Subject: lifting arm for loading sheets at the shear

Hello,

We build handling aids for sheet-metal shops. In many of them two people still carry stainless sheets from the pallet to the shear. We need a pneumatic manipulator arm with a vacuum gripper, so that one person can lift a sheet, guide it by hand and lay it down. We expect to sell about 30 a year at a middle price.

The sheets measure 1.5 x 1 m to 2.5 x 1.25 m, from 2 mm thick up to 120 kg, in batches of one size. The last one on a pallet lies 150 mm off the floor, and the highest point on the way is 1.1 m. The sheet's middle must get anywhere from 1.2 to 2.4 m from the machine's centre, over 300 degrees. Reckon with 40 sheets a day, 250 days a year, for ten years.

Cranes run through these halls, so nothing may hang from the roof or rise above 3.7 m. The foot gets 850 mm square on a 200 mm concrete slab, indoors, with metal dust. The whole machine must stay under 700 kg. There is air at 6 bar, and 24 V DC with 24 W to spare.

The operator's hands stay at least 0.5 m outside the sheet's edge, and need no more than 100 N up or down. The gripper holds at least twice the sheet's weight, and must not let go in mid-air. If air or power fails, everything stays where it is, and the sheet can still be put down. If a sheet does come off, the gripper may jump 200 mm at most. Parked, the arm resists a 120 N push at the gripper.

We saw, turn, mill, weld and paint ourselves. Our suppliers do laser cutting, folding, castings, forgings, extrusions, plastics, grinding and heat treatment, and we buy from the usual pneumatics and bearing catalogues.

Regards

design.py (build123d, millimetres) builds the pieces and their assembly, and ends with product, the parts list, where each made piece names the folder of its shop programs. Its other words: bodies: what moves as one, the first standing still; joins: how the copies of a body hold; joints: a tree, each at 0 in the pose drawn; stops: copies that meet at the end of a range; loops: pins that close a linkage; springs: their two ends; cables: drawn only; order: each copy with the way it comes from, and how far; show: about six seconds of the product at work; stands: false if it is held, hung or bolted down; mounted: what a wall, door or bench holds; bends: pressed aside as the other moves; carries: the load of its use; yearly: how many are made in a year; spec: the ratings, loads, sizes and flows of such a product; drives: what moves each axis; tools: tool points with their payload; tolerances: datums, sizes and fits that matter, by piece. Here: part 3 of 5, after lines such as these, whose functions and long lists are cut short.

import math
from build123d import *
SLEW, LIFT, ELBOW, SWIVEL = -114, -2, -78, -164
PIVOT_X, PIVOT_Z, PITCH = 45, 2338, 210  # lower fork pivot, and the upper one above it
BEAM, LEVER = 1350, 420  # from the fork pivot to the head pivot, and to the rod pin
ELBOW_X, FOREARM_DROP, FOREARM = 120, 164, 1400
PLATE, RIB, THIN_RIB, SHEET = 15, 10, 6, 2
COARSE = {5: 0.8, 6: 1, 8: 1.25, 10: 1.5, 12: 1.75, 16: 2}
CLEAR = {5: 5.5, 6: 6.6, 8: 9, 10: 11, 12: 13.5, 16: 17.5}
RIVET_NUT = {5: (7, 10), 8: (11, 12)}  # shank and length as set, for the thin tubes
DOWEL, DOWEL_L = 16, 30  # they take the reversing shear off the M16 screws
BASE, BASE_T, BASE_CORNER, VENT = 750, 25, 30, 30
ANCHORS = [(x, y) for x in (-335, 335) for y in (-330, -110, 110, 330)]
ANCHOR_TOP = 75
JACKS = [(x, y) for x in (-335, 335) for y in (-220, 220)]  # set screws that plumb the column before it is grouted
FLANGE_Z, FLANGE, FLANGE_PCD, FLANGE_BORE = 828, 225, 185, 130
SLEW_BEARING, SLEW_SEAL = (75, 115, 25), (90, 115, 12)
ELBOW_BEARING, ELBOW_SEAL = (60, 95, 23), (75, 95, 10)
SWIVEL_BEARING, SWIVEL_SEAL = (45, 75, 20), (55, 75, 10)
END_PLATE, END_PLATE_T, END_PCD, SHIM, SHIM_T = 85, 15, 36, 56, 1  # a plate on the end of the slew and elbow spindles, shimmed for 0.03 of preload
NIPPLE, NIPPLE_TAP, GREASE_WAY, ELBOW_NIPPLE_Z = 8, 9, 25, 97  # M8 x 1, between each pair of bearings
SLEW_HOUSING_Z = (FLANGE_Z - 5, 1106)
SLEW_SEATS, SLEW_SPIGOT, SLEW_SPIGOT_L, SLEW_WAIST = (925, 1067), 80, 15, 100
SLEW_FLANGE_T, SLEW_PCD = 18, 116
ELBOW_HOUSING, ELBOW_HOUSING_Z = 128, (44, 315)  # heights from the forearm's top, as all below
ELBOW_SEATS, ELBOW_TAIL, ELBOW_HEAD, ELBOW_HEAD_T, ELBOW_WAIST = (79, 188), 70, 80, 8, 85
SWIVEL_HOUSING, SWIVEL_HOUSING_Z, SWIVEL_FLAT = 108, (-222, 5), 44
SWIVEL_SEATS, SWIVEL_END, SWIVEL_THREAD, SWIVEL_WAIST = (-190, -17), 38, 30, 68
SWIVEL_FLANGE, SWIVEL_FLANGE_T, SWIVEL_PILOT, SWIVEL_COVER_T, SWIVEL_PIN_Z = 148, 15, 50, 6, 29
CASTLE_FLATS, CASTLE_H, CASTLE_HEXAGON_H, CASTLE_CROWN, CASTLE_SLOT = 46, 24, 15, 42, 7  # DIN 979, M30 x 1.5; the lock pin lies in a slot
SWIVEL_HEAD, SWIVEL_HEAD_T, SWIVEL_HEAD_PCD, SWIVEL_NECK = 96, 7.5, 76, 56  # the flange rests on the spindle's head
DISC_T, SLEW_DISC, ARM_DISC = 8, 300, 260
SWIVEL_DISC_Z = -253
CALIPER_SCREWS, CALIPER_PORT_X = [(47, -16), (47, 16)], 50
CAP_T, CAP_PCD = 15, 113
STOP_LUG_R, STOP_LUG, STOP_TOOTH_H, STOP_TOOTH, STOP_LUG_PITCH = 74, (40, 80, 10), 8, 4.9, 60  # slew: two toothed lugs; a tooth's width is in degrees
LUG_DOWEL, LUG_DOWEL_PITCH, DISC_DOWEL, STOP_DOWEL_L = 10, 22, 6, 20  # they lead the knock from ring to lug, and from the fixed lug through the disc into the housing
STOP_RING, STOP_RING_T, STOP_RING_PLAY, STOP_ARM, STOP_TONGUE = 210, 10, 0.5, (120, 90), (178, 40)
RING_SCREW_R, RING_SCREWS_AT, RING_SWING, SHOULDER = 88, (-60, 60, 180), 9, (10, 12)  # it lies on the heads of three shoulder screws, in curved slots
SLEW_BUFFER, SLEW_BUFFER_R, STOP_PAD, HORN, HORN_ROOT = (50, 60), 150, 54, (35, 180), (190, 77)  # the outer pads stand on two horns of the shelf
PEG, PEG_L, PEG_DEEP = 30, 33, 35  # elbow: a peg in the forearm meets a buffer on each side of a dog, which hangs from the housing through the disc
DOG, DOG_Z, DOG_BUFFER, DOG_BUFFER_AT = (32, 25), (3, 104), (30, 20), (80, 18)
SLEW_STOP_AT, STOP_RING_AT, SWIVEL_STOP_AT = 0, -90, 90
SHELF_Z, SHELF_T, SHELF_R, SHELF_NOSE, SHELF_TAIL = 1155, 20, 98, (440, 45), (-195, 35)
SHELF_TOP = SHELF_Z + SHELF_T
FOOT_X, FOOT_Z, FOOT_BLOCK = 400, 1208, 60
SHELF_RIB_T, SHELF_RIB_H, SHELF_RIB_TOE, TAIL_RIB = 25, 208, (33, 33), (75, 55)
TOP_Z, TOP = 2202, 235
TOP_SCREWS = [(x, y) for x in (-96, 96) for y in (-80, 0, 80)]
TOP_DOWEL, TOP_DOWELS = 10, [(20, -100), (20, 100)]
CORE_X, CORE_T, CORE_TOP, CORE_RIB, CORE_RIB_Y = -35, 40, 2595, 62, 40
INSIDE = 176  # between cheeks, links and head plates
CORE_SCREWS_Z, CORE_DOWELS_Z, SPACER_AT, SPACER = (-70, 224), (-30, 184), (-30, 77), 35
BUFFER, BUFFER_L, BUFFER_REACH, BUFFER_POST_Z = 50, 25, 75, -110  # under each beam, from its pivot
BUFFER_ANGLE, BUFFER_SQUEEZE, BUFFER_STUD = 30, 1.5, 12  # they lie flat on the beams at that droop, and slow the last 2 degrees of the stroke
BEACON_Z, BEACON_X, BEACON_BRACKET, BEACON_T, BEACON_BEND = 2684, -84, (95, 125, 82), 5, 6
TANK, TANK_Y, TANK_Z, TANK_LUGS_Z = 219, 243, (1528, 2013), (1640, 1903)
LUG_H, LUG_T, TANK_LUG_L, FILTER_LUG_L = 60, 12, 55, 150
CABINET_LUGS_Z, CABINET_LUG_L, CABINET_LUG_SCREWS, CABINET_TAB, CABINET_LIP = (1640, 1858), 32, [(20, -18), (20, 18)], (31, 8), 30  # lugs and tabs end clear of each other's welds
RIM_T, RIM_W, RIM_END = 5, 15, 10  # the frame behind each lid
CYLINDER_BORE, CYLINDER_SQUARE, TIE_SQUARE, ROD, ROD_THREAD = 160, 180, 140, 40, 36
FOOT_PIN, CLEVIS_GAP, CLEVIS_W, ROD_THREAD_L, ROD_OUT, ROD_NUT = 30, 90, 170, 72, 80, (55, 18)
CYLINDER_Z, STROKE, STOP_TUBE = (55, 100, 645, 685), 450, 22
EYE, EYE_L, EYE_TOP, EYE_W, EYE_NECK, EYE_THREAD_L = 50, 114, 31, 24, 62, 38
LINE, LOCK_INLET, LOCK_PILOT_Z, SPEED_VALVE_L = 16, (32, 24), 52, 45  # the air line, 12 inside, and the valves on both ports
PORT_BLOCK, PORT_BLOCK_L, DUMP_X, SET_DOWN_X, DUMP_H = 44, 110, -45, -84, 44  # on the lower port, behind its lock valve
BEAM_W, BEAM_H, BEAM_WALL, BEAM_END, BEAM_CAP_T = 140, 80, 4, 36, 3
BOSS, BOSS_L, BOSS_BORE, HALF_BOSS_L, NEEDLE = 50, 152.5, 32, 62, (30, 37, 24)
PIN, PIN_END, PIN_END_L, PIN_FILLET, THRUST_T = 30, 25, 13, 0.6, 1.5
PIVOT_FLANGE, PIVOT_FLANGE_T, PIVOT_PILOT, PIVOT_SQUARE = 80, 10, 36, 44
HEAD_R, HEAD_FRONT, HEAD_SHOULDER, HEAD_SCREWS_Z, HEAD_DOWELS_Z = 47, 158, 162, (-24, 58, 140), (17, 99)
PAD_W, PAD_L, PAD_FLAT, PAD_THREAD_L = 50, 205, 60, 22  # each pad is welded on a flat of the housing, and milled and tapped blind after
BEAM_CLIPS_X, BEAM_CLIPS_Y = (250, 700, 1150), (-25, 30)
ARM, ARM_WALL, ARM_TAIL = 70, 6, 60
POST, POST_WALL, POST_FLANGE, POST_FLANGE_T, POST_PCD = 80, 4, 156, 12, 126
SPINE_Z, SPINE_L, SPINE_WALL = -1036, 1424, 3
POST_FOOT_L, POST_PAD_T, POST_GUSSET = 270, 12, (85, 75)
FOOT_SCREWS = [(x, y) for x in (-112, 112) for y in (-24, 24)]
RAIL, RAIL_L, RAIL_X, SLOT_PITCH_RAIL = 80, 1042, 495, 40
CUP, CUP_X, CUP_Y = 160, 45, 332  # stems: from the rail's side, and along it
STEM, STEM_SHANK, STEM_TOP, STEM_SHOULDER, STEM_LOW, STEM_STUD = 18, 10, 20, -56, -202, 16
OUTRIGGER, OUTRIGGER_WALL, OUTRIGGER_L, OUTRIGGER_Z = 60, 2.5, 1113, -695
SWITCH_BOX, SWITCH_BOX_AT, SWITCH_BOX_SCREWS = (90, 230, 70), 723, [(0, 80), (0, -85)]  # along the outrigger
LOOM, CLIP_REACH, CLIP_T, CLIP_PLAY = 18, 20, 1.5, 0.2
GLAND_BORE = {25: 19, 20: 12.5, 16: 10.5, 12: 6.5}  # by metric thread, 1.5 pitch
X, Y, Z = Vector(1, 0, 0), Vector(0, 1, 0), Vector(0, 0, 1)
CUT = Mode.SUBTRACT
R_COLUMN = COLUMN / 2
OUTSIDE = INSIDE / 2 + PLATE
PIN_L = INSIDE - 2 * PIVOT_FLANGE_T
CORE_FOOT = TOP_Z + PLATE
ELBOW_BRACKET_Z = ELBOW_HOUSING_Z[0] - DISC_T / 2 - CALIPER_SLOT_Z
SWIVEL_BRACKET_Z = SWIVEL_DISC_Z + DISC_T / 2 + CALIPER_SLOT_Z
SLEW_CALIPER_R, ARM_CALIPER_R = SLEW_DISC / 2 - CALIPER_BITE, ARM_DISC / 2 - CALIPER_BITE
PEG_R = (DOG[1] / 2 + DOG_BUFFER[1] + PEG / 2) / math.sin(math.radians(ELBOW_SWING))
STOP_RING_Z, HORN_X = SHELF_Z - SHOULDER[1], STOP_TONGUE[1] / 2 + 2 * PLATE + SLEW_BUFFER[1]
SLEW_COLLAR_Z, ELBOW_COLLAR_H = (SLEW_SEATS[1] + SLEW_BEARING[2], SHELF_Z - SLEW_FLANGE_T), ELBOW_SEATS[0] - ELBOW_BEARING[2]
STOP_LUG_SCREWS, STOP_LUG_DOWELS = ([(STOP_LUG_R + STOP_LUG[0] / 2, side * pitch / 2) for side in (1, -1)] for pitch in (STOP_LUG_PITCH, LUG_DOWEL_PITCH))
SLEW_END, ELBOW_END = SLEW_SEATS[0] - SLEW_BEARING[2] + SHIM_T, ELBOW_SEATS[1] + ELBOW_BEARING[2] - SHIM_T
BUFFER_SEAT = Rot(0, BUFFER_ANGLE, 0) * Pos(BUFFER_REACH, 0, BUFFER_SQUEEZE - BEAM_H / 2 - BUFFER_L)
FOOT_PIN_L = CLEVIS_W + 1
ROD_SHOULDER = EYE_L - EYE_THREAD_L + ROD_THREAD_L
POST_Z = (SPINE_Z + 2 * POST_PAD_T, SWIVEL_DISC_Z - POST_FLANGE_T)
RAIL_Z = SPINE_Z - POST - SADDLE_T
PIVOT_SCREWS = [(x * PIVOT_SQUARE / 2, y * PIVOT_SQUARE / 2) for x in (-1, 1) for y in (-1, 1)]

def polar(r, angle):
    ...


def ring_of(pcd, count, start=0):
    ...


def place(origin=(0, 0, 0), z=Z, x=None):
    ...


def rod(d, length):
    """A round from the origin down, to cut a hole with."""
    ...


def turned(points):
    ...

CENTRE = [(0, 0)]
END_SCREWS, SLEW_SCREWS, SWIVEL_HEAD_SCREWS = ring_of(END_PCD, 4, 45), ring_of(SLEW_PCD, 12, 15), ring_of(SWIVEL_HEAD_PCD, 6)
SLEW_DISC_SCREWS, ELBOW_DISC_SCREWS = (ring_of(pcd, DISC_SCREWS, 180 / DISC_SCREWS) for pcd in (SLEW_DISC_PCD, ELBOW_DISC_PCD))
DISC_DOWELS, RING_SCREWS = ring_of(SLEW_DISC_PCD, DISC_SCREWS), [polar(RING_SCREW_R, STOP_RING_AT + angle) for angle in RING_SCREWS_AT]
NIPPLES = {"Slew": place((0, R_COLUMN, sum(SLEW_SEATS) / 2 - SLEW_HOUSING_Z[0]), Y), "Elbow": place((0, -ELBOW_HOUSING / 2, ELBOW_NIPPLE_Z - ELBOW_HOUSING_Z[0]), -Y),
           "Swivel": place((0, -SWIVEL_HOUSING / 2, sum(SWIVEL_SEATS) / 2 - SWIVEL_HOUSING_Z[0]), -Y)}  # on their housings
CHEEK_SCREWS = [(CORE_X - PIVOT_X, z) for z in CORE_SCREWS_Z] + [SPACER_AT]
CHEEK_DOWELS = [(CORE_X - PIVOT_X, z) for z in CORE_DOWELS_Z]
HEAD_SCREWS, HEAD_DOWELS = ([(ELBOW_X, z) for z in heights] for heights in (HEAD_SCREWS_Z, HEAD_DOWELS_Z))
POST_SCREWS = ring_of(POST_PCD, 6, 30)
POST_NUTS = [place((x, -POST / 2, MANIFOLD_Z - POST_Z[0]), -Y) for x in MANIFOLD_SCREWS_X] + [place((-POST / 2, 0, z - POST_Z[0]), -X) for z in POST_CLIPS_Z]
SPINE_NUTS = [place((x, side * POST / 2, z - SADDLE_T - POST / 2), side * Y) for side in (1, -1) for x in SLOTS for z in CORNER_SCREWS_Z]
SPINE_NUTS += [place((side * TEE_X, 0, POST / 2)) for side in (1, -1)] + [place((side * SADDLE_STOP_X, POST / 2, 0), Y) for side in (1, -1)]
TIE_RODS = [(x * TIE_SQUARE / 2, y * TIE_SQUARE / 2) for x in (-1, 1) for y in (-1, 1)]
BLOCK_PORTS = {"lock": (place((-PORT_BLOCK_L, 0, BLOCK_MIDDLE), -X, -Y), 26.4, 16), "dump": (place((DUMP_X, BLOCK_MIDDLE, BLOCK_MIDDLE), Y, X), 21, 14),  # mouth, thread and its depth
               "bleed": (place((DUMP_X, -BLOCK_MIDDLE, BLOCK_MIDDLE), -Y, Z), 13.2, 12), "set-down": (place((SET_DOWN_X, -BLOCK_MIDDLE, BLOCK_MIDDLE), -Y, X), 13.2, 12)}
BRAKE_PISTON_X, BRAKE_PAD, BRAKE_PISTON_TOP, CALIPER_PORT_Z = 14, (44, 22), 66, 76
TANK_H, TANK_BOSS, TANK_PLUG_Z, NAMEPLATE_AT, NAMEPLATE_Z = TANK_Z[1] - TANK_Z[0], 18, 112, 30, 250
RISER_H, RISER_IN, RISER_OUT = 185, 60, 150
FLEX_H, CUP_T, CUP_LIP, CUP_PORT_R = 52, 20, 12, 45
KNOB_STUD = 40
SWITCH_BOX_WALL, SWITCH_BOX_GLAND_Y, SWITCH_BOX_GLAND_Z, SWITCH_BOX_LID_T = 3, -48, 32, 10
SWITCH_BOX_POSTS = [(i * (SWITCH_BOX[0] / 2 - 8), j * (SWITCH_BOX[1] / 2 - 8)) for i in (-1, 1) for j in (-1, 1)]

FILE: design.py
def make_switch_box_lid():
    with BuildPart() as lid:
        with BuildSketch():
            RectangleRounded(*SWITCH_BOX[:2], 4)
        extrude(amount=SWITCH_BOX_LID_T)
        chamfer(lid.edges().group_by(Axis.Z)[-1], 1.5)
        with Locations(*[(x, y, SWITCH_BOX_LID_T) for x, y in SWITCH_BOX_POSTS]):
            add(rod(10, SWITCH_BOX_LID_T - 3), mode=CUT)
            add(rod(CLEAR[5], SWITCH_BOX_LID_T), mode=CUT)
    return lid.part


def make_floor_end():
    return turned([(0, 0), (18, 0, 1), (18, 18), (26, 22), (26, 55, 2), (12, 55), (12, 40), (0, 40)])


# ================================================================ the pieces
YELLOW, BLACK, ZINC, BRIGHT, ALUMINIUM = "#f5cd0a paint", "blackened steel", "zinc steel", "steel", "aluminium"
S235, S355, DC01, CRMO, C45, STAINLESS = "mild steel S235", "structural steel S355", "steel DC01", "alloy steel 42CrMo4", "steel C45", "stainless steel 304"


def thread(male, d, start, end, pitch=None):
    """Along z if start and end are numbers."""
    start, end = ([0, 0, v] if isinstance(v, (int, float)) else list(v) for v in (start, end))
    return {"male": male, "d": d, "pitch": pitch or COARSE[d], "from": start, "to": end}


def holes_tapped(d, places, start, end):
    return [thread(False, d, (x, y, start), (x, y, end)) for x, y in places]


def made(material=S235, finish=YELLOW, **more):
    return {"material": material, "finish": finish, **more}


def bought(name, finish, material, grams=None, *threads, **more):
    return {"bought": name, "finish": finish, "material": material, **({"grams": grams} if grams else {}), **({"threads": list(threads)} if threads else {}), **more}


def standard(name, finish=BLACK):
    return {"bought": name, "finish": finish}


G14, G12, G34 = 1.337, 1.814, 1.814  # pitches of the pipe threads (ISO 228)
CYLINDER = "pneumatic cylinder ISO 15552, 160 mm bore x 450 stroke with 22 mm stop tube, MP2 clevis, cushioned, low friction: starts at 0.05 bar"
BRAKE, CUP_UNIT = "floating disc brake caliper with friction ring and wedge gear, 4 kN spring-applied, released by 4 bar", "suction cup 160 mm, flat, NBR lip"
HANDLE, BEACON, SWITCH_CASE = "tubular handle 30 x 420, with M8 brass inserts", "flashing LED beacon with 90 dB buzzer, 24 V 4 W, red", "ABS enclosure 230 x 90 x 80, with brass inserts"
BUTTON, RELEASE, EMERGENCY_STOP = "mushroom push button 22 mm", "guarded push button 22 mm", "emergency stop button 22 mm, 40 mm head, latching, twist to release (IEC 60947-5-5)"
BANJO = "banjo port block G3/4, with one G1/2 and two G1/4 side ports"
PORT_THREADS = [[thread(False, 26.4, (0, -CYLINDER_SQUARE / 2, z), (0, 16 - CYLINDER_SQUARE / 2, z), G34)] for z in (sum(CYLINDER_Z[:2]) / 2, sum(CYLINDER_Z[2:]) / 2)]
VALVE_NAMES = {"Air manifold": ("air distributor G1/2, six ports", 400), "Relay valve": ("air-piloted relay valve G1/2, sensitive to 0.01 bar, with gauge port", 800),
               "Balance regulator": ("precision regulator G1/4, 0.1 to 8 bar, with locking knob", 300), "Selector valve": ("3/2 solenoid valve G1/8, bistable, pressure at any port, two coils 24 V 3 W", 260),
               "Ramp reservoir": ("needle valve with 0.1 litre air reservoir", 180), "Run valve": ("3/2 solenoid valve G1/4, normally closed, spring return, 24 V 3 W", 240),
               "Brake manifold": ("push-in manifold, five ports", 150), "Ejector": ("air-saving vacuum ejector with bistable grip and release valves 24 V 2 W, check valve, vacuum switch, filter and silencer", 450)}
ELECTRIC_NAMES = {"Supply switch": ("pressure switch 24 V 2 A, closed over 5.4 bar", 110), "Terminal block": ("fused terminal block 24 V 2 A, 25 ways, with earth terminal", 320),
                  "Logic relay": ("programmable logic relay 24 V 4 W, 12 inputs, 8 relay outputs of 8 A, with plug-in terminals", 380),
                  "Battery unit": ("DC backup unit 24 V 2 A, input limited to 1 A, with sealed lead battery 0.8 Ah, charger, fuse and mains contact", 900),
                  "Vacuum switch": ("vacuum switch 24 V 0.5 A, closed over 60%, with gauge port", 60), "Terminal strip": ("double-deck terminal strip 24 V, 16 ways", 70)}
SCREW_LENGTHS = {5: (20, 25, 40), 8: (16, 20, 25, 40), 10: (20, 25, 35), 12: (20, 30, 35, 45), 16: (35,)}
DOWELS = [(DOWEL, DOWEL_L), (TOP_DOWEL, 2 * PLATE), (LUG_DOWEL, STOP_DOWEL_L), (DISC_DOWEL, STOP_DOWEL_L)]
TIES = {"Loom tie": (LOOM, 0), "Hose tie": (12, 12.4)}

pieces = {
    **{name: made() for name in ("Base plate", "Base gusset", "Shelf rib", "Tail rib", "Tank lug", "Filter lug", "Cabinet lug", "Cabinet bracket", "Cabinet tab", "Fork rib", "Beacon bracket", "Cheek spacer", "Beam cap",
                                 "Link", "Outrigger pad", "Buffer post", "Elbow bracket", "Elbow rib", "Forearm gusset", "Swivel bracket", "Swivel rib", "Post flange", "Post",
                                 "Post foot", "Post gusset", "Spine pad", "Spine", "Spine cap", "Saddle foot", "Saddle side", "Saddle bridge", "Saddle rib", "Outrigger", "Station plate",
                                 "Box rim", "Cabinet rim")},
    **{name: made(S355) for name in ("Lower column", "Column flange", "Slew housing", "Shelf", "Upper column", "Top plate", "Fork foot", "Fork core", "Cheek", "Lower beam", "Upper beam", "Pivot boss", "Half boss",
                                     "Head plate", "Head pad", "Elbow housing", "Forearm root", "Forearm", "Stop dog", "Swivel housing", "Foot block", "Outrigger flange", "Stop pad")},
    **{name: made(S355, "black paint") for name in ("Stop ring", "Ring pad")},
    **{name: made(DC01) for name in ("Box wrap", "Box end", "Cabinet wrap", "Cabinet roof", "Cabinet floor", "Cabinet lip", "Cabinet lid")},
    **{name: made(S355, ZINC) for name in ("Slew disc", "Elbow disc", "Swivel disc")},
    **{name: made(STAINLESS, "stainless steel") for name in ("Cup stem", "Stem spring")},
    **{name: made("aluminium 6061-T6", ALUMINIUM) for name in ("Valve plate", "Switch plate")},
    "Elbow cap": made("aluminium 6061-T6"),
    "Stop lug": made(CRMO, BLACK),
    "Stop peg": made(C45, BLACK),
    "Swivel dog": made(CRMO),
    **{name: made("aluminium 6063-T6", ALUMINIUM) for name in ("Rail", "Cross bar", "Upright")},
    **{f"{joint} spindle": made(CRMO, BLACK) for joint in ("Slew", "Elbow", "Swivel")},  # bar as sold, quenched and tempered; none is welded
    "End plate": made(S355, BLACK),
    "Bearing shim": made(STAINLESS, "stainless steel"),
    "Swivel flange": made(S355, BLACK),
    **{name: made(C45) for name in ("Swivel cover", "Elbow collar")},
    "Slew collar": made(C45, BLACK),
    "Pivot pin": made("bearing steel 100Cr6", BRIGHT),
    "Foot pin": made(CRMO, BLACK),
    "Pivot flange": made(C45, BLACK),
    "Rod eye": made(C45, ZINC, threads=[thread(False, ROD_THREAD, -EYE_L, EYE_THREAD_L + 3 - EYE_L, 2)]),
    "Clamp pad": made(S235, ZINC),
    "Cup holder": made("aluminium 6061-T6", ALUMINIUM),
    "Button panel": made("aluminium 5052-H32", "#aab1b6 paint"),
}
pieces = {name: {"folder": name.lower().replace(" ", "_"), **piece} for name, piece in pieces.items()}
pieces |= {
    **{f"Screw M{d}x{length}": standard(f"ISO4762 M{d}x{length}") for d, lengths in SCREW_LENGTHS.items() for length in lengths},
    "Button screw M5x10": standard("ISO7380 M5x10", ZINC),
    **{f"Button screw M8x{length}": standard(f"ISO7380 M8x{length}", ZINC) for length in (12, 16)},
    "Disc screw": standard("ISO10642 M6x20"),
    "Lug screw": standard("ISO10642 M10x20"),
    "Shoulder screw": bought("shoulder screw ISO 7379, {} x {}, M8".format(*SHOULDER), BLACK, "steel", None, thread(True, 8, -SHOULDER[1], -SHOULDER[1] - 13)),
    "Jack screw": standard(f"ISO4026 M16x{BASE_T}", ZINC),
    "Nut M12": standard("ISO4032 M12"),
    "Anchor nut": standard("ISO4032 M16", ZINC),
    "Stem nut": standard("ISO7040 M10", ZINC),
    "Washer M10": standard("ISO7089 M10", ZINC),
    "Washer M16": standard("ISO7089 M16"),
    **{f"Dowel {d}x{length}": standard(f"ISO2338 {d}x{length}", YELLOW if d == DOWEL else BRIGHT) for d, length in DOWELS[:3]},
    "Dowel {}x{}".format(*DOWELS[3]): bought("hardened dowel pin, {} p6 x {}".format(*DOWELS[3]), BRIGHT, "bearing steel"),
    **{f"Rivet nut M{d}": bought(f"knurled countersunk rivet nut M{d}", ZINC, "steel", None, thread(False, d, 0, -length)) for d, (_, length) in RIVET_NUT.items()},
    "Rod nut": bought("thin nut ISO 8675 M36 x 2", ZINC, "steel", None, thread(False, ROD_THREAD, 0, ROD_NUT[1], 2)),
    "Slew buffer": bought("polyurethane buffer {} x {}, 90 Shore A, with M10 stud".format(*SLEW_BUFFER), "black plastic", "TPU", 190, thread(True, 10, 0, -BUFFER_STUD)),
    "Stop buffer": bought("polyurethane buffer {} x {}, 90 Shore A, with M8 stud".format(*DOG_BUFFER), "black plastic", "TPU", 30, thread(True, 8, 0, -BUFFER_STUD)),
    "Lock pin": standard("ISO2338 6x40", BRIGHT),
    "Anchor stud": standard(f"ROD M16x{ANCHOR_TOP}", ZINC),
    "Foot pin washer": bought("large washer ISO 7093 M12", BLACK, "steel"),
    **{f"{joint} bearing {ring}": bought(f"taper roller bearing {number}", BRIGHT, "bearing steel") for joint, number in (("Slew", 32015), ("Elbow", 32012), ("Swivel", 32009)) for ring in ("cup", "cone")},
    **{f"{joint} seal": bought("lip seal {} x {} x {}".format(*size), "black rubber", "rubber NBR") for joint, size in (("Slew", SLEW_SEAL), ("Elbow", ELBOW_SEAL), ("Swivel", SWIVEL_SEAL))},

    "Grease nipple": bought("grease nipple DIN 71412 A, M8 x 1", ZINC, "steel", None, thread(True, NIPPLE, 0, -5.5, 1)),
    "Castle nut": bought("castle nut DIN 979 M30 x 1.5", ZINC, "steel", None, thread(False, SWIVEL_THREAD, 0, CASTLE_HEXAGON_H, 1.5)),
    "Needle bearing": bought("needle roller bearing HK3024 2RS", BRIGHT, "bearing steel", 49),
    "Spherical bearing": bought("spherical plain bearing GE30 UK, PTFE-lined", BRIGHT, "bearing steel", 160),
    "Thrust washer": bought("PTFE-lined thrust washer 30 x 50 x 1.5", "bronze", "bronze"),
    "Stem bush": bought("PTFE-lined plain bush 10 x 12 x 10", "bronze", "bronze"),
    "T-nut": bought("T-slot nut, slot 8, M8", ZINC, "steel", None, thread(False, 8, -1, -10.5)),
    **{f"Gland M{d}": bought(f"cable gland M{d} x 1.5", "black plastic", "PA6", None, thread(True, d, 0, -10, 1.5)) for d in GLAND_BORE},
    **{f"Gland nut M{d}": bought(f"gland lock nut M{d} x 1.5", "black plastic", "PA6", None, thread(False, d, 0, 5, 1.5)) for d in GLAND_BORE},
    "Hose clip": bought("P-clip 18 mm", ZINC, "steel", 12),
    **{name: bought("cable tie 4.8 mm", "white plastic", "PA6", flexible=True) for name in TIES},
    "Cylinder cap": bought(CYLINDER, "#26282c paint", "aluminium", 6300, *PORT_THREADS[0], *holes_tapped(16, TIE_RODS, *CYLINDER_Z[:2])),
    "Cylinder head": bought(CYLINDER, "#26282c paint", "aluminium", 3300, *PORT_THREADS[1], *holes_tapped(16, TIE_RODS, *CYLINDER_Z[2:])),
    "Cylinder barrel": bought(CYLINDER, ALUMINIUM, "aluminium", 3850),
    "Cylinder tie rod": bought(CYLINDER, ZINC, "steel", 1000, thread(True, 16, CYLINDER_Z[1], CYLINDER_Z[0] + 1), thread(True, 16, CYLINDER_Z[2], CYLINDER_Z[3] - 1)),
    "Piston rod": bought(CYLINDER, "chrome", "steel", 9000, thread(True, ROD_THREAD, -ROD_SHOULDER, EYE_THREAD_L - EYE_L, 2)),
    "Port block": bought(BANJO, ALUMINIUM, "aluminium", 520, *[thread(False, d, spot.position, (spot * Pos(0, 0, -deep)).position, G14 if d < 20 else G12) for spot, d, deep in BLOCK_PORTS.values()]),
    "Banjo bolt": bought(BANJO, ZINC, "steel", 230, thread(True, 26.4, 0, -13, G34)),
    "Dump valve": bought("2/2 solenoid valve G1/2, normally closed, 24 V 8 W", "black plastic", "brass", 420, thread(True, 21, 0, -12, G12), thread(False, 21, DUMP_H, DUMP_H - 14, G12)),
    "Relief valve": bought("adjustable relief valve G1/2, set to 3.3 bar", "brass", "brass", 150, thread(True, 21, 0, -12, G12)),
    "Set-down switch": bought("pressure switch G1/4, 24 V 2 A, closed under 3.5 bar", ZINC, "steel", 110, thread(True, 13.2, 0, -10, G14)),
    "Bleed cock": bought("lockable vent cock G1/4 with a 2 mm jet", "brass", "brass", 60, thread(True, 13.2, 0, -11, G14)),
    "Lock valve": bought("pilot-operated 2/2 lock valve G3/4, spring-closed", ALUMINIUM, "aluminium", 280, thread(True, 26.4, 0, -13, G34),
                         thread(False, 21, (-LOCK_INLET[0], 0, LOCK_INLET[1]), (14 - LOCK_INLET[0], 0, LOCK_INLET[1]), G12)),
    "Speed valve": bought("adjustable two-way air fuse G1/2, which shuts to a 2 mm bleed", ALUMINIUM, "aluminium", 90, thread(True, 21, 0, -12, G12), thread(False, 21, SPEED_VALVE_L, SPEED_VALVE_L - 14, G12)),
    "Line fitting": bought(f"push-in fitting G1/2, {LINE} mm", "nickel", "brass", 55, thread(True, 21, 0, -12, G12)),
    "Silencer": bought("sintered silencer G1/2", "brass", "brass", 45, thread(True, 21, 0, -12, G12)),
    "Brake carrier": bought(BRAKE, BLACK, "steel", 550, *holes_tapped(8, CALIPER_SCREWS, 0, 24)),
    "Brake caliper": bought(BRAKE, ALUMINIUM, "aluminium", 750),
    "Brake piston": bought(BRAKE, BRIGHT, "steel", 100),
    "Air tank": bought("air receiver 15 litres, 10 bar, certified", YELLOW, "steel", 9500, thread(False, 21, TANK_H + TANK_BOSS, TANK_H, G12), thread(False, 13.2, -TANK_BOSS, 0, G14),
                       thread(False, 13.2, (TANK / 2 + 14, 0, TANK_PLUG_Z), (TANK / 2, 0, TANK_PLUG_Z), G14)),
    "Tank nameplate": bought("air receiver 15 litres, 10 bar, certified", "white paint", "aluminium", 14),
    "Tank riser": bought("receiver head G1/2 with non-return and 8 bar relief valve", "nickel", "brass", 700, thread(True, 21, 0, -14, G12), thread(False, 13.2, RISER_H, RISER_H - 12, G14)),
    "Tank gauge": bought("pressure gauge 63 mm, 10 bar, G1/4", "chrome", "stainless steel", 130, thread(True, 13.2, 0, -10, G14)),
    "Tank gauge dial": bought("pressure gauge 63 mm, 10 bar, G1/4", "white plastic", "ABS", 5),
    "Drain cock": bought("drain cock G1/4", "brass", "brass", 60, thread(True, 13.2, 0, -11, G14)),
    "Tank plug": bought("hexagon plug G1/4", ZINC, "steel", None, thread(True, 13.2, 0, -10, G14)),
    "Filter regulator": bought("filter-regulator G1/2, 40 micron, with automatic drain and lockable shut-off valve", "#dfe2e4 plastic", "aluminium", 720, *holes_tapped(8, [(-15, 0), (15, 0)], 0, 16)),
    "Buffer": bought(f"polyurethane buffer {BUFFER} x {BUFFER_L}, 90 Shore A, with M10 stud", "black plastic", "TPU", 100, thread(True, 10, 0, -BUFFER_STUD)),
    "Beacon base": bought(BEACON, "chrome", "ABS", 50, thread(True, 12, 0, -20, 1.5), thread(True, 44, 16, 24, 2)),
    "Beacon lens": bought(BEACON, "#e0101c plastic", "PC", 45, thread(False, 44, 16, 26, 2)),
    **{name: bought(title, ALUMINIUM, "aluminium", grams) for name, (title, grams) in VALVE_NAMES.items()},
    **{name: bought(title, "grey plastic", "PA6", grams) for name, (title, grams) in ELECTRIC_NAMES.items()},
    "Flex joint": bought("ball joint for vacuum pads, M12 to M16", "#1c9ad6 paint", "aluminium", 130, thread(False, 12, 0, -STEM_STUD - 2), thread(True, 16, -FLEX_H, -FLEX_H - 12)),
    "Suction cup": bought(CUP_UNIT, ALUMINIUM, "aluminium", 700, thread(False, 16, 0, -14), thread(False, 13.2, (CUP_PORT_R, 0, 0), (CUP_PORT_R, 0, -12), G14)),
    "Cup lip": bought(CUP_UNIT, "black rubber", "rubber NBR", 60),
    "Cup elbow": bought("push-in elbow G1/4, 8 mm", "black plastic", "brass", 30, thread(True, 13.2, 0, -9, G14)),
    "Rail cap": bought("end cap for 80 x 80 profile", "black plastic", "PA6"),
    "Corner bracket": bought("die-cast corner bracket 80 x 80", ALUMINIUM, "aluminium"),
    "Clamp knob": bought(f"star knob M12 x {KNOB_STUD}", "black plastic", "steel", 70, thread(True, 12, 0, KNOB_STUD)),
    "Vacuum manifold": bought("push-in manifold, six ports", "black plastic", "PBT", 60),
    "Branch tee": bought("push-in tee 12 to 8 mm on an M8 steel stud", "black plastic", "PBT", 25, thread(True, 8, 0, -10)),
    "Handle end": bought(HANDLE, "black plastic", "PA6-GF30", 140, thread(False, 8, 0, 16)),
    "Handle tube": bought(HANDLE, "chrome", "aluminium", 190),
    "Red button": bought(BUTTON, "#e0202c plastic", "ABS", 8),
    "Green button": bought(BUTTON, "#16a070 plastic", "ABS", 8),
    "Button bezel": bought(BUTTON, "black plastic", "PA6", 14, thread(True, 22, 0, -14, 1)),
    "Button guard": bought(RELEASE, "#f0dc14 plastic", "PA6", 35, thread(True, 22, 0, -14, 1)),
    "Release button": bought(RELEASE, "light grey plastic", "ABS", 8),
    "Guard cover": bought(RELEASE, "clear", "PC", 7),
    "Emergency button": bought(EMERGENCY_STOP, "#e0202c plastic", "ABS", 12),
    "Emergency bezel": bought(EMERGENCY_STOP, "chrome", "zinc", 45, thread(True, 22, 0, -14, 1)),
    **{name: bought(f"contact block for 22 mm buttons, 24 V 3 A, {contacts}", "grey plastic", "PA6", 35, thread(False, 22, 0, -14, 1))
       for name, contacts in (("Button contact", "normally open"), ("Stop contact", "normally closed"), ("Emergency contacts", "two normally closed, positive opening"))},
    "Panel gauge": bought("panel gauge 50 mm", "chrome", "stainless steel", 90, thread(True, 50, 0, -12, 1)),
    "Panel gauge dial": bought("panel gauge 50 mm", "white plastic", "ABS", 4),
    "Gauge ring": bought("ring nut M50 x 1", "black plastic", "PA6", None, thread(False, 50, 0, 6, 1)),
    "Switch box": bought(SWITCH_CASE, "#dedbd0 plastic", "ABS", 230, *holes_tapped(5, SWITCH_BOX_POSTS, SWITCH_BOX[2], SWITCH_BOX[2] - 10)),
    "Switch box lid": bought("lid for " + SWITCH_CASE, "#dedbd0 plastic", "ABS", 90),
    "Hose coupling": bought("quick coupling for 12 mm hose", "nickel", "brass", 90),
    "Supply plug": bought("industrial plug, keyed", "black plastic", "PA6", 70),
}
pieces["Swivel spindle"]["threads"] = [thread(True, SWIVEL_THREAD, SWIVEL_END, SWIVEL_SEATS[1] + SWIVEL_BEARING[2] + 1.5, 1.5)]


# ================================================================ where each copy stands
COPIES, joins, order = {}, [], []


def put(piece, body, *places):
    """Adds copies of a piece to a body, and gives their names."""
    first = sum(name.rpartition("-")[0] == piece for name in COPIES) + 1
    names = [f"{piece}-{first + k}" for k in range(len(places))]
    COPIES.update({name: (body, spot) for name, spot in zip(names, places)})
    return names


def copies(piece, shape):
    return [spot * shape for name, (_, spot) in COPIES.items() if name.rpartition("-")[0] == piece]


def point(frame, *p):
    return [round(v, 3) for v in (frame * Pos(*p)).position]


def way(frame, direction):
    return [round(v, 6) for v in (frame * Pos(direction)).position - frame.position]


def upright(y):
    """A plate drawn in x and height, from y toward -y."""
    return place((0, y, 0), -Y, X)


def join(how, first, second):
    joins.extend([a, b, how] for a in first for b in second)


def fit(names, direction=Z, travel=60):
    """Steps that bring each copy in along its own direction; those that come the same way go together."""
    ways = {}
    for name in names:
        ways.setdefault(tuple(way(COPIES[name][1], direction)), []).append(name)
    return [{"put": group, "from": list(w), "travel": travel} for w, group in ways.items()]


def each(names, direction=Z, travel=60):
    return [step for name in names for step in fit([name], direction, travel)]


def bring(names, frame, direction, travel):
    return [{"put": names, "from": way(frame, direction), "travel": travel}]


def group(name, first, *steps):
    """Built aside, starting from one copy or group."""
    order.append({"group": name, "steps": [{"put": first}, *[step for some in steps for step in some]]})
    return ["@" + name]


def screws(size, body, frame, places, z, direction=Z):
    return put("Screw " + size, body, *[frame * place((x, y, z), direction) for x, y in places])


def dowels(d, length, seats, spots):
    """Each is tight in its seat, and takes that seat's body."""
    names = put(f"Dowel {d}x{length}", COPIES[seats[0]][0], *spots)
    joins.extend([name, seats[k * len(seats) // len(names)], "press"] for k, name in enumerate(names))
    return fit(names)


def taper_bearings(joint, housing, turning, frame, seats):
    """Back to back, the lower one first, and the nipple that greases both. The cups are pressed in, and the spindle slides into the cones."""
    fixed, at = COPIES[housing[0]]
    spots = [frame * place((0, 0, z), direction) for z, direction in zip(seats, (-Z, Z))]
    cups, cones = put(f"{joint} bearing cup", fixed, *spots), put(f"{joint} bearing cone", turning, *spots)
    join("press", cups, housing)
    return *[list(pair) for pair in zip(cups, cones)], put("Grease nipple", fixed, at * NIPPLES[joint])


def end_plate(body, frame):
    """Shim, plate and screws on a spindle's end at z = 0."""
    steps = fit(put("Bearing shim", body, frame), Z, 130) + fit(put("End plate", body, frame * Pos(0, 0, SHIM_T)), Z, 130)
    return steps + fit(screws("M10x35", body, frame, END_SCREWS, SHIM_T + END_PLATE_T), Z, 130)


def brake(name, body, frame, size, grip):
    """A caliper and the screws that hold its carrier through a plate of that thickness."""
    unit = put("Brake carrier", body, frame) + put("Brake caliper", name + " caliper", frame) + put("Brake piston", name, frame * Pos(BRAKE_PISTON_X, 0, 0))
    BRAKES[name] = (body, frame, unit)
    return bring(unit, frame, X, 60) + fit(screws(size, body, frame, CALIPER_SCREWS, -grip, -Z))


def glands(body, box, spots, wall):
    """Glands (place on the wall's outside, thread); their nuts come in through the box's open front."""
    steps = []
    for spot, d in spots:
        steps += fit(put(f"Gland M{d}", body, spot), Z, 20)
        steps.append({"put": put(f"Gland nut M{d}", body, spot * place((0, 0, -wall), -Z, X)), "path": [way(spot, -20 * Z), way(box, 150 * Z)]})
    return steps


def rivet_nuts(d, tube, spots):
    nuts = put(f"Rivet nut M{d}", COPIES[tube[0]][0], *spots)
    join("crimp", tube, nuts)
    return fit(nuts, Z, 20)


def clips(body, spots):
    return fit(put("Hose clip", body, *spots), Z, 30) + fit(put("Button screw M5x10", body, *[spot * Pos(0, 0, 2 * CLIP_T) for spot in spots]), Z, 30)


def sheet_box(name, body, frame, size, t, wrap_name, roof, floor, rim_name, lip=()):
    """Welds wrap, ends, rim and any lip together."""
    shell = put(wrap_name, body, frame)
    ends = put(roof, body, frame * place((0, size[1] / 2, 0), -Y, X)) + put(floor, body, frame * place((0, t - size[1] / 2, 0), -Y, X))
    frame_piece = put(rim_name, body, frame * Pos(0, 0, size[2] - RIM_T))
    join("weld", shell, [*ends, *frame_piece, *lip])  # TIG
    return group(name, shell, bring(ends, frame, Z, size[2] + 10), fit(frame_piece, Z, 20), fit(lip, Y))


BRAKES, WORLD = {}, Location()
TURRET = Rot(0, 0, SLEW)
FORK = TURRET * Pos(PIVOT_X, 0, PIVOT_Z)
LOWER = FORK * Rot(0, -LIFT, 0)
UPPER = Pos(0, 0, PITCH) * LOWER
LINK = LOWER * Pos(LEVER, 0, 0) * Rot(0, LIFT, 0)
HEAD = LOWER * Pos(BEAM, 0, 0) * Rot(0, LIFT, 0)
ELBOW_AXIS = HEAD * Pos(ELBOW_X, 0, -FOREARM_DROP)
FORE = ELBOW_AXIS * Rot(0, 0, ELBOW)
TAIL = FORE * Rot(0, 0, 180)
TIP = FORE * Pos(FOREARM, 0, 0)
TOOL = TIP * Rot(0, 0, SWIVEL)


def cylinder_line(lift):
    """Length from foot pin to rod pin, and its lean, with the beams at that angle."""
    x, z = polar(LEVER, lift)
    x, z = PIVOT_X + x - FOOT_X, PIVOT_Z + z - FOOT_Z
    return math.hypot(x, z), math.degrees(math.atan2(x, z))


def lift_at(length):
    """The beams' angle with the cylinder that long."""
    x, z = FOOT_X - PIVOT_X, FOOT_Z - PIVOT_Z
    base = math.hypot(x, z)
    return math.degrees(math.atan2(z, x) + math.acos((base**2 + LEVER**2 - length**2) / (2 * base * LEVER)))


CYLINDER_L, CYLINDER_LEAN = cylinder_line(LIFT)
BARREL = TURRET * Pos(FOOT_X, 0, FOOT_Z) * Rot(0, CYLINDER_LEAN, 0)
ROD_PIN = BARREL * Pos(0, 0, CYLINDER_L)

# ---------------------------------------------------------------- base; welds are MAG fillets of 0.7 x the thinner wall, and screws go in with thread-locker
base_plate = put("Base plate", "base", WORLD)
lower_column = put("Lower column", "base", Pos(0, 0, BASE_T))
base_gussets = put("Base gusset", "base", *[Rot(0, 0, 90 * k) * Pos(R_COLUMN, 0, BASE_T) * upright(PLATE / 2) for k in range(4)])
flanges = put("Column flange", "base", Pos(0, 0, FLANGE_Z - PLATE), Pos(0, 0, FLANGE_Z))
join("weld", lower_column, base_plate + base_gussets + flanges[:1])  # at the flange the bevel is welded full under a fillet of 10, and its toe is ground
join("weld", base_plate, base_gussets)
base = group("base", group("base weldment", base_plate, fit(lower_column), fit(base_gussets, X), fit(flanges[:1])), fit(put("Jack screw", "base", *[Pos(x, y, BASE_T) for x, y in JACKS])))
anchors = put("Anchor stud", "base", *[Pos(x, y, ANCHOR_TOP) for x, y in ANCHORS])  # each goes on 125 into the floor, where it is bonded
anchoring = fit(anchors, Z, 90) + fit(put("Washer M16", "base", *[Pos(x, y, BASE_T) for x, y in ANCHORS])) + fit(put("Anchor nut", "base", *[Pos(x, y, BASE_T + 3) for x, y in ANCHORS]))

# ---------------------------------------------------------------- turning column
shelf = put("Shelf", "turret", TURRET * Pos(0, 0, SHELF_Z))
slew_spindle = put("Slew spindle", "turret", TURRET * Pos(0, 0, SLEW_END))
upper_column = put("Upper column", "turret", TURRET * Pos(0, 0, SHELF_TOP))
shelf_rib = put("Shelf rib", "turret", TURRET * Pos(R_COLUMN, 0, SHELF_TOP) * upright(SHELF_RIB_T / 2))
tail_rib = put("Tail rib", "turret", TURRET * Rot(0, 0, 180) * Pos(R_COLUMN, 0, SHELF_TOP) * upright(RIB / 2))
top_plate = put("Top plate", "turret", TURRET * Pos(0, 0, TOP_Z - PLATE))
foot_block = put("Foot block", "turret", TURRET * Pos(FOOT_X, 0, FOOT_Z) * upright(0))
TANK_LUGS = [TURRET * Rot(0, 0, 90) * Pos(R_COLUMN, 0, z) * upright(LUG_T / 2) for z in TANK_LUGS_Z]
FILTER_LUG = TURRET * Rot(0, 0, 180) * Pos(R_COLUMN, 0, TANK_LUGS_Z[0]) * upright(LUG_T / 2)
CABINET_LUGS = [TURRET * Rot(0, 0, -90) * Pos(R_COLUMN, 0, z) * upright(LUG_T / 2) for z in CABINET_LUGS_Z]
lugs = put("Tank lug", "turret", *TANK_LUGS) + put("Filter lug", "turret", FILTER_LUG) + put("Cabinet lug", "turret", *CABINET_LUGS)
RING = TURRET * Rot(0, 0, STOP_RING_AT) * Pos(0, 0, STOP_RING_Z)
RING_PADS = [RING * place((SLEW_BUFFER_R, side * STOP_TONGUE[1] / 2, STOP_RING_T / 2), side * Y, X) for side in (1, -1)]
horn_pads = put("Stop pad", "turret", *[pad * Pos(0, 0, PLATE + SLEW_BUFFER[1]) for pad in RING_PADS])
join("weld", shelf, upper_column + shelf_rib + tail_rib + foot_block + horn_pads)
join("weld", shelf_rib, foot_block)
join("weld", upper_column, shelf_rib + tail_rib + top_plate + lugs)
turret = group("column weldment", shelf, fit(upper_column), fit(shelf_rib + tail_rib, X), fit(top_plate), fit(foot_block, X), fit(lugs, X), fit(horn_pads, -Z, 20))
foot_bearing = put("Spherical bearing", "turret", COPIES[foot_block[0]][1])
join("press", foot_bearing, foot_block)

# ---------------------------------------------------------------- A1, slew
slew_housing = put("Slew housing", "base", Pos(0, 0, SLEW_HOUSING_Z[0]))
join("weld", slew_housing, flanges[1:])  # the bevel is welded full under a fillet of 10, and its toe is ground
slew_bearings = taper_bearings("Slew", slew_housing, "turret", WORLD, SLEW_SEATS)
slew_seal = put("Slew seal", "base", place((0, 0, SLEW_HOUSING_Z[1]), -Z))
SLEW_TOP = Pos(0, 0, SLEW_HOUSING_Z[1]) * Rot(0, 0, SLEW_STOP_AT)
slew_disc = put("Slew disc", "base", SLEW_TOP)
slew_lugs = put("Stop lug", "base", SLEW_TOP * Pos(0, 0, DISC_T)) + put("Stop lug", "turret", RING * place(z=-Z, x=X))
stop_ring, ring_pads = put("Stop ring", "turret", RING), put("Ring pad", "turret", *RING_PADS)
join("weld", stop_ring, ring_pads)
ring_unit = group("stop ring", group("stop ring weldment", stop_ring, fit(ring_pads)), fit(slew_lugs[1:]), fit(put("Lug screw", "turret", *[RING * Pos(x, y, STOP_RING_T) for x, y in STOP_LUG_SCREWS])),
                  dowels(LUG_DOWEL, STOP_DOWEL_L, slew_lugs[1:], [RING * Pos(x, y, -STOP_LUG[2]) for x, y in STOP_LUG_DOWELS]), fit(put("Slew buffer", "turret", *[pad * Pos(0, 0, PLATE) for pad in RING_PADS])))
join("press", slew_seal, slew_housing)
disc_dowels = put(f"Dowel {DISC_DOWEL}x{STOP_DOWEL_L}", "base", *[SLEW_TOP * Pos(x, y, DISC_T - STOP_DOWEL_L) for x, y in DISC_DOWELS])
join("press", disc_dowels, slew_housing)
join("press", disc_dowels, slew_disc)
LUG_SEAT = SLEW_TOP * Pos(0, 0, DISC_T + STOP_LUG[2])
slew_unit = group("slew housing", group("slew housing weldment", slew_housing, fit(flanges[1:], -Z)), fit(slew_bearings[2]), fit(slew_bearings[1]), fit(slew_seal, -Z), fit(slew_disc),
                  fit(put("Disc screw", "base", *[SLEW_TOP * Pos(x, y, DISC_T) for x, y in SLEW_DISC_SCREWS])),
                  fit(disc_dowels), fit(slew_lugs[:1]),
                  fit(put("Washer M10", "base", *[SLEW_TOP * place((x, y, 0), -Z) for x, y in STOP_LUG_SCREWS])), fit(screws("M10x20", "base", SLEW_TOP, STOP_LUG_SCREWS, -2, -Z)),
                  dowels(LUG_DOWEL, STOP_DOWEL_L, slew_lugs[:1], [LUG_SEAT * place((x, y, 0), -Z) for x, y in STOP_LUG_DOWELS]))
turret = group("turning column", turret, fit(foot_bearing), fit(slew_spindle, -Z), fit(screws("M12x35", "turret", TURRET, SLEW_SCREWS, SHELF_Z - SLEW_FLANGE_T, -Z)),
               bring(ring_unit, WORLD, -Z, 280), fit(put("Shoulder screw", "turret", *[TURRET * place((x, y, STOP_RING_Z), -Z) for x, y in RING_SCREWS])),
               fit(put("Slew collar", "turret", TURRET * Pos(0, 0, SLEW_COLLAR_Z[0])), -Z, 250),
               bring(slew_unit, WORLD, -Z, 300), fit(slew_bearings[0], Z, 120), end_plate("turret", TURRET * place((0, 0, SLEW_END), -Z, X)))
column_steps = bring(turret, WORLD, Z, 40) + each(screws("M12x45", "base", WORLD, ring_of(FLANGE_PCD, 8), FLANGE_Z + PLATE))
column_steps += each(put("Nut M12", "base", *[Rot(0, 0, 45 * k) * place((FLANGE_PCD / 2, 0, FLANGE_Z - PLATE), -Z, Y) for k in range(8)]), Z, 30)
column_steps += brake("slew brake", "turret", TURRET * place((-SLEW_CALIPER_R, 0, SHELF_Z), -Z, -X), "M8x40", SHELF_T)

# ---------------------------------------------------------------- fork
fork_foot = put("Fork foot", "turret", TURRET * Pos(0, 0, TOP_Z))
core = put("Fork core", "turret", TURRET * Pos(CORE_X, 0, CORE_FOOT))
fork_ribs = put("Fork rib", "turret", *[TURRET * Pos(CORE_X - CORE_T / 2, y, CORE_FOOT) * Rot(0, 0, 180) * upright(PLATE / 2) for y in (-CORE_RIB_Y, CORE_RIB_Y)])
beacon_bracket = put("Beacon bracket", "turret", TURRET * Pos(CORE_X - CORE_T / 2 - CORE_RIB - BEACON_T, 0, BEACON_Z))
BUFFER_POSTS = [FORK * Pos(0, 0, z) for z in (0, PITCH)]
buffer_posts, buffers = put("Buffer post", "turret", *BUFFER_POSTS), put("Buffer", "turret", *[post * BUFFER_SEAT for post in BUFFER_POSTS])
join("weld", core, fork_foot + buffer_posts)
join("weld", fork_ribs, fork_foot + core + beacon_bracket)
fork = group("fork", group("fork weldment", core, fit(buffer_posts, X), fit(fork_foot, -Z), fit(fork_ribs, X, 100), fit(beacon_bracket, -X)), fit(buffers, Z, 30))
column_steps += bring(fork, WORLD, Z, 40) + each(screws("M12x30", "turret", TURRET, TOP_SCREWS, TOP_Z - PLATE, -Z))
column_steps += dowels(TOP_DOWEL, 2 * PLATE, top_plate, [TURRET * Pos(x, y, TOP_Z - PLATE) for x, y in TOP_DOWELS])
spacer = put("Cheek spacer", "turret", FORK * place((SPACER_AT[0], INSIDE / 2, SPACER_AT[1]), -Y))

# ---------------------------------------------------------------- lift cylinder
cap, head_cover, barrel = (put(name, "cylinder", BARREL) for name in ("Cylinder cap", "Cylinder head", "Cylinder barrel"))
tie_rods = put("Cylinder tie rod", "cylinder", *[BARREL * Pos(x, y, 0) for x, y in TIE_RODS])
piston_rod, rod_eye = put("Piston rod", "rod", ROD_PIN), put("Rod eye", "rod", ROD_PIN)
eye_bearing = put("Spherical bearing", "rod", ROD_PIN * upright(0))
join("press", eye_bearing, rod_eye)
LOWER_PORT, UPPER_PORT = (BARREL * place((0, -CYLINDER_SQUARE / 2, z), -Y, X) for z in (sum(CYLINDER_Z[:2]) / 2, sum(CYLINDER_Z[2:]) / 2))
LOCK_VALVES, DUMP, BLEED, SET_DOWN = [LOWER_PORT * BLOCK_PORTS["lock"][0], UPPER_PORT], *[LOWER_PORT * BLOCK_PORTS[name][0] for name in ("dump", "bleed", "set-down")]
SPEED_VALVES = [valve * place((-LOCK_INLET[0], 0, LOCK_INLET[1]), -X, Y) for valve in LOCK_VALVES]
LINE_FITTING, SILENCER = (valve * Pos(0, 0, SPEED_VALVE_L) for valve in SPEED_VALVES)
cylinder = group("lift cylinder", cap + head_cover + barrel + tie_rods + piston_rod, fit(put("Rod nut", "rod", ROD_PIN * place((0, 0, -EYE_L), -Z, Y)), -Z),
                 bring(group("rod end", rod_eye, fit(eye_bearing)), ROD_PIN, Z, 60), fit(put("Port block", "cylinder", LOWER_PORT) + put("Banjo bolt", "cylinder", LOWER_PORT)),
                 fit(put("Dump valve", "cylinder", DUMP) + put("Bleed cock", "cylinder", BLEED) + put("Set-down switch", "cylinder", SET_DOWN), Z, 30),
                 fit(put("Relief valve", "cylinder", DUMP * Pos(0, 0, DUMP_H)), Z, 30), fit(put("Lock valve", "cylinder", *LOCK_VALVES)),
                 fit(put("Speed valve", "cylinder", *SPEED_VALVES), Z, 30), fit(put("Line fitting", "cylinder", LINE_FITTING) + put("Silencer", "cylinder", SILENCER), Z, 30))
FOOT_ENDS = [TURRET * place((FOOT_X, side * FOOT_PIN_L / 2, FOOT_Z), side * Y) for side in (1, -1)]
foot_pin = put("Foot pin", "turret", FOOT_ENDS[0] * Pos(0, 0, -FOOT_PIN_L))
arm_steps = bring(cylinder, BARREL, Z, 80) + fit(foot_pin, Z, 200) + fit(put("Foot pin washer", "turret", *FOOT_ENDS))
arm_steps += fit(put("Screw M12x20", "turret", *[end * Pos(0, 0, 3) for end in FOOT_ENDS]))

# ---------------------------------------------------------------- A2, beams
PIVOT_BODIES = [(FORK, "turret"), (LINK, "links"), (HEAD, "head")]


def lift_beam(name, body, frame, height):
    """The beam with its bosses and bearings as a group, and its pins and thrust washers."""
    tube, bosses, bearings = put(name, body, frame), [], []
    for x in (0, LEVER, BEAM):
        mouths = [frame * place((x, side * BOSS_L / 2, 0), side * Y) for side in (1, -1)]
        split = x == LEVER and not height
        some = put("Half boss", body, *[m * Pos(0, 0, -HALF_BOSS_L) for m in mouths]) if split else put("Pivot boss", body, mouths[0] * Pos(0, 0, -BOSS_L))
        needles = put("Needle bearing", body, *[m * Pos(0, 0, -NEEDLE[2]) for m in mouths])
        joins.extend([needle, boss, "press"] for needle, boss in zip(needles, some * 2))
        bosses, bearings = bosses + some, bearings + needles
    caps = put("Beam cap", body, *[frame * place((x + side * (BEAM_END - BEAM_CAP_T), 0, 0), side * X, Y) for x, side in ((0, -1), (BEAM, 1))])
    join("weld", tube, bosses + caps)
    nuts = rivet_nuts(5, tube, [frame * Pos(x, y, BEAM_H / 2) for x in BEAM_CLIPS_X for y in BEAM_CLIPS_Y]) if height else []
    unit = group(body, group(body + " weldment", tube, fit(bosses, Z, 160), fit(caps)), fit(bearings), nuts)
    pins = [put("Pivot pin", b, f * place((0, 0, height), Y))[0] for f, b in PIVOT_BODIES]
    washers = [put("Thrust washer", b, f * place((0, side * (PIN_L / 2 - THRUST_T), height), side * Y))[0] for f, b in PIVOT_BODIES for side in (1, -1)]
    return unit, fit(pins, Z, 200) + fit(washers, Z, 30)


def side_plate(name, frame, body, side):
    """A plate with its pivot flanges, pushed onto the pins and drawn up by the middle screws."""
    plate = put(name, body, frame * upright(OUTSIDE if side > 0 else -INSIDE / 2))
    faces = [frame * place((0, side * PIN_L / 2, z), side * Y, X) for z in (0, PITCH)]
    small = [s for face in faces for s in screws("M8x25", body, face, PIVOT_SCREWS, PIVOT_FLANGE_T + PLATE)]
    unit = group(f"{name.lower()} {'left' if side > 0 else 'right'}", plate, fit(put("Pivot flange", body, *faces), -Z), fit(small))
    return bring(unit, frame, side * Y, 40) + fit([s for face in faces for s in screws("M12x35", body, face, CENTRE, PIVOT_FLANGE_T + PLATE)])


def plate_screws(frame, body, places, dowels_at, seat, side):
    """Dowels, tight in the seat, then the screws."""
    steps = dowels(DOWEL, DOWEL_L, seat, [frame * place((x, side * (OUTSIDE - DOWEL_L), z), side * Y) for x, z in dowels_at])
    faces = [frame * place((x, side * OUTSIDE, z), side * Y) for x, z in places]
    return steps + fit(put("Washer M16", body, *faces)) + fit(put("Screw M16x35", body, *[face * Pos(0, 0, 3) for face in faces]))


lower_beam, lower_pins = lift_beam("Lower beam", "lower beam", LOWER, 0)
upper_beam, upper_pins = lift_beam("Upper beam", "upper beam", UPPER, PITCH)
arm_steps += [{"put": lower_beam, "turn": {"at": point(FORK, 0, 0, 0), "axis": way(TURRET, -Y), "angle": 15}, "from": way(LOWER * Rot(0, -15, 0), X), "travel": 600}]  # slid in raised, and let down over the rod eye
arm_steps += lower_pins + fit(spacer, Z, 200) + bring(upper_beam, BARREL, Z, 150) + upper_pins
for side in (-1, 1):
    arm_steps += side_plate("Cheek", FORK, "turret", side) + plate_screws(FORK, "turret", CHEEK_SCREWS, CHEEK_DOWELS, core, side) + side_plate("Link", LINK, "links", side)

# ---------------------------------------------------------------- A3 and A4: elbow, forearm and swivel are built up on the bench, under the press
elbow_housing = put("Elbow housing", "head", ELBOW_AXIS * Pos(0, 0, ELBOW_HOUSING_Z[0]))
pads = put("Head pad", "head", *[HEAD * place((ELBOW_X, side * PAD_FLAT, HEAD_SCREWS_Z[1]), side * Y, X) for side in (1, -1)])
ELBOW_DOG = ELBOW_AXIS * Rot(0, 0, 180) * upright(DOG[1] / 2)
elbow_dog = put("Stop dog", "head", ELBOW_DOG)
elbow_buffers = put("Stop buffer", "head", ELBOW_DOG * place((*DOG_BUFFER_AT, 0), -Z), ELBOW_DOG * place((*DOG_BUFFER_AT, DOG[1])))
elbow_bearings = taper_bearings("Elbow", elbow_housing, "forearm", ELBOW_AXIS, ELBOW_SEATS)
elbow_seal = put("Elbow seal", "head", ELBOW_AXIS * Pos(0, 0, ELBOW_HOUSING_Z[0]))
ELBOW_DISC = ELBOW_AXIS * place((0, 0, ELBOW_HOUSING_Z[0]), -Z, X)
elbow_disc = put("Elbow disc", "head", ELBOW_DISC)
join("weld", elbow_housing, pads + elbow_dog)
join("press", elbow_housing, elbow_seal)
elbow_unit = group("elbow housing", group("elbow housing weldment", elbow_housing, fit(pads), fit(elbow_dog, X)), fit(elbow_bearings[2]), fit(elbow_bearings[0]), fit(elbow_seal, -Z), fit(elbow_disc),
                   fit(put("Disc screw", "head", *[ELBOW_DISC * Pos(x, y, DISC_T) for x, y in ELBOW_DISC_SCREWS])), fit(elbow_buffers))

forearm_root, forearm = put("Forearm root", "forearm", FORE), put("Forearm", "forearm", FORE * Pos(0, 0, -ARM / 2))
elbow_spindle = put("Elbow spindle", "forearm", FORE * place((0, 0, ELBOW_END), -Z, X))
elbow_peg = put("Stop peg", "forearm", FORE * Pos(PEG_R, 0, -PEG_DEEP))
elbow_bracket = put("Elbow bracket", "forearm", TAIL * Pos(0, 0, ELBOW_BRACKET_Z - RIB))

elbow_rib = put("Elbow rib", "forearm", TAIL * place((ARM_TAIL, -THIN_RIB / 2, ELBOW_BRACKET_Z - RIB), Y, X))
swivel_housing = put("Swivel housing", "forearm", TIP * Pos(0, 0, SWIVEL_HOUSING_Z[0]))
forearm_gusset = put("Forearm gusset", "forearm", TIP * place((-SWIVEL_HOUSING / 2, RIB / 2, -ARM), -Y, -X))
swivel_bracket = put("Swivel bracket", "forearm", TIP * Pos(0, 0, SWIVEL_BRACKET_Z))
swivel_rib = put("Swivel rib", "forearm", TIP * Pos(SWIVEL_HOUSING / 2, 0, SWIVEL_BRACKET_Z + RIB) * upright(THIN_RIB / 2))
swivel_dog = put("Swivel dog", "forearm", TIP * place((0, 0, SWIVEL_BRACKET_Z), -Z, X))
join("weld", forearm, forearm_root + swivel_housing + forearm_gusset)
join("weld", forearm_root, elbow_bracket + elbow_rib)
join("weld", elbow_bracket, elbow_rib)
join("weld", swivel_housing, forearm_gusset + swivel_bracket + swivel_rib + swivel_dog)
join("weld", swivel_bracket, swivel_rib + swivel_dog)
join("press", forearm_root, elbow_spindle + elbow_peg)
forearm_unit = group("forearm weldment", forearm, fit(forearm_root, -X), fit(elbow_bracket, X), fit(elbow_rib, X), fit(swivel_housing, X),
                     fit(forearm_gusset, X), fit(swivel_bracket, X), fit(swivel_rib, X), fit(swivel_dog, X))

swivel_spindle, swivel_flange = put("Swivel spindle", "tool", TOOL), put("Swivel flange", "tool", TOOL * Pos(0, 0, SWIVEL_DISC_Z + DISC_T) * Rot(0, 0, SWIVEL_STOP_AT))
swivel_unit = group("swivel spindle", swivel_spindle, fit(swivel_flange, Z, 300),
                    fit(put("Disc screw", "tool", *[TOOL * place((x, y, SWIVEL_DISC_Z + DISC_T - SWIVEL_HEAD_T), -Z) for x, y in SWIVEL_HEAD_SCREWS])))
swivel_bearings = taper_bearings("Swivel", swivel_housing, "tool", TIP, SWIVEL_SEATS)
swivel_seal = put("Swivel seal", "forearm", TIP * Pos(0, 0, SWIVEL_HOUSING_Z[0]))
COVER, CAP = TOOL * Pos(0, 0, SWIVEL_SEATS[1] + SWIVEL_BEARING[2]), ELBOW_AXIS * Pos(0, 0, ELBOW_HOUSING_Z[1])
lock_pin = put("Lock pin", "tool", TOOL * place((0, -20, SWIVEL_PIN_Z), Y))
join("press", swivel_seal, swivel_housing)
join("press", lock_pin, swivel_spindle)
forearm_unit = group("forearm", forearm_unit, fit(elbow_spindle, Z, 300), fit(elbow_peg), fit(swivel_bearings[2]), fit(swivel_bearings[0]), fit(swivel_seal, -Z), bring(swivel_unit, WORLD, -Z, 290),
                     fit(swivel_bearings[1], Z, 80), fit(put("Swivel cover", "tool", COVER)), fit(put("Castle nut", "tool", COVER * Pos(0, 0, SWIVEL_COVER_T))), fit(lock_pin),
                     fit(put("Elbow collar", "forearm", FORE), Z, 220), bring(elbow_unit, WORLD, Z, 220), fit(elbow_bearings[1], Z, 170), end_plate("forearm", FORE * Pos(0, 0, ELBOW_END)),
                     fit(put("Elbow cap", "head", CAP)), fit(screws("M5x25", "head", CAP, ring_of(CAP_PCD, 4, 45), CAP_T)))
arm_steps += side_plate("Head plate", HEAD, "head", -1) + bring(forearm_unit, HEAD, X, 250) + plate_screws(HEAD, "head", HEAD_SCREWS, HEAD_DOWELS, pads[1:], -1)
arm_steps += side_plate("Head plate", HEAD, "head", 1) + plate_screws(HEAD, "head", HEAD_SCREWS, HEAD_DOWELS, pads[:1], 1)
arm_steps += brake("elbow brake", "forearm", TAIL * Pos(ARM_CALIPER_R, 0, ELBOW_BRACKET_Z), "M8x25", RIB)

# ---------------------------------------------------------------- post
swivel_disc = put("Swivel disc", "tool", TOOL * Pos(0, 0, SWIVEL_DISC_Z))
tool_steps = fit(swivel_disc, -Z, 50)
post = put("Post", "tool", TOOL * Pos(0, 0, POST_Z[0]))
post_ends = put("Post flange", "tool", TOOL * Pos(0, 0, POST_Z[1])) + put("Post foot", "tool", TOOL * Pos(0, 0, POST_Z[0] - POST_PAD_T))
post_gussets = put("Post gusset", "tool", *[TOOL * Rot(0, 0, turn) * Pos(POST / 2, 0, POST_Z[0]) * upright(RIB / 2) for turn in (0, 180)])
outrigger_pad = put("Outrigger pad", "tool", TOOL * Pos(0, 0, OUTRIGGER_Z) * upright(-POST / 2))
join("weld", post, post_ends + post_gussets + outrigger_pad)
join("weld", post_ends[1:], post_gussets)
post_unit = group("post weldment", post, fit(post_ends[:1]), fit(post_ends[1:], -Z), fit(post_gussets, X, 120), fit(outrigger_pad), rivet_nuts(5, post, [TOOL * Pos(0, 0, POST_Z[0]) * spot for spot in POST_NUTS]))
tool_steps += bring(post_unit, WORLD, -Z, 40) + each(screws("M10x35", "tool", TOOL, POST_SCREWS, POST_Z[1], -Z))
tool_steps += brake("swivel brake", "forearm", TIP * place((ARM_CALIPER_R, 0, SWIVEL_BRACKET_Z), -Z, X), "M8x25", RIB)

# ---------------------------------------------------------------- spine, saddles, rails and cups
spine = put("Spine", "tool", TOOL * Pos(0, 0, SPINE_Z - POST / 2))
spine_ends = put("Spine pad", "tool", TOOL * Pos(0, 0, SPINE_Z)) + put("Spine cap", "tool", *[TOOL * place((side * SPINE_L / 2, 0, SPINE_Z - POST / 2), side * X, Y) for side in (1, -1)])
join("weld", spine, spine_ends)
SPINE_THREADS = [TOOL * Pos(0, 0, SPINE_Z - POST / 2) * spot for spot in SPINE_NUTS]
tool_steps += bring(group("spine weldment", spine, each(spine_ends), rivet_nuts(8, spine, SPINE_THREADS)), WORLD, -Z, 40) + fit(put("Washer M10", "tool", *[TOOL * Pos(x, y, POST_Z[0]) for x, y in FOOT_SCREWS]), Z, 30)
tool_steps += fit(screws("M10x25", "tool", TOOL, FOOT_SCREWS, POST_Z[0] + 2))
CUPS = [(-RAIL_X, -1, -CUP_Y), (-RAIL_X, -1, CUP_Y), (0, -1, -CUP_Y), (0, 1, CUP_Y), (RAIL_X, 1, -CUP_Y), (RAIL_X, 1, CUP_Y)]  # rail, its side, and the place along it
HOLDERS = [TOOL * Pos(x, y, RAIL_Z) * Rot(0, 0, 90 - 90 * side) * Pos(RAIL / 2, 0, 0) for x, side, y in CUPS]
STEMS = [holder * Pos(CUP_X, 0, 0) for holder in HOLDERS]
CUP_ELBOWS = [stem * Pos(0, 0, STEM_LOW - FLEX_H) * Rot(0, 0, 0 if x and y < 0 else -90 * side * math.copysign(1, y)) * Pos(CUP_PORT_R, 0, 0) for stem, (x, side, y) in zip(STEMS, CUPS)]
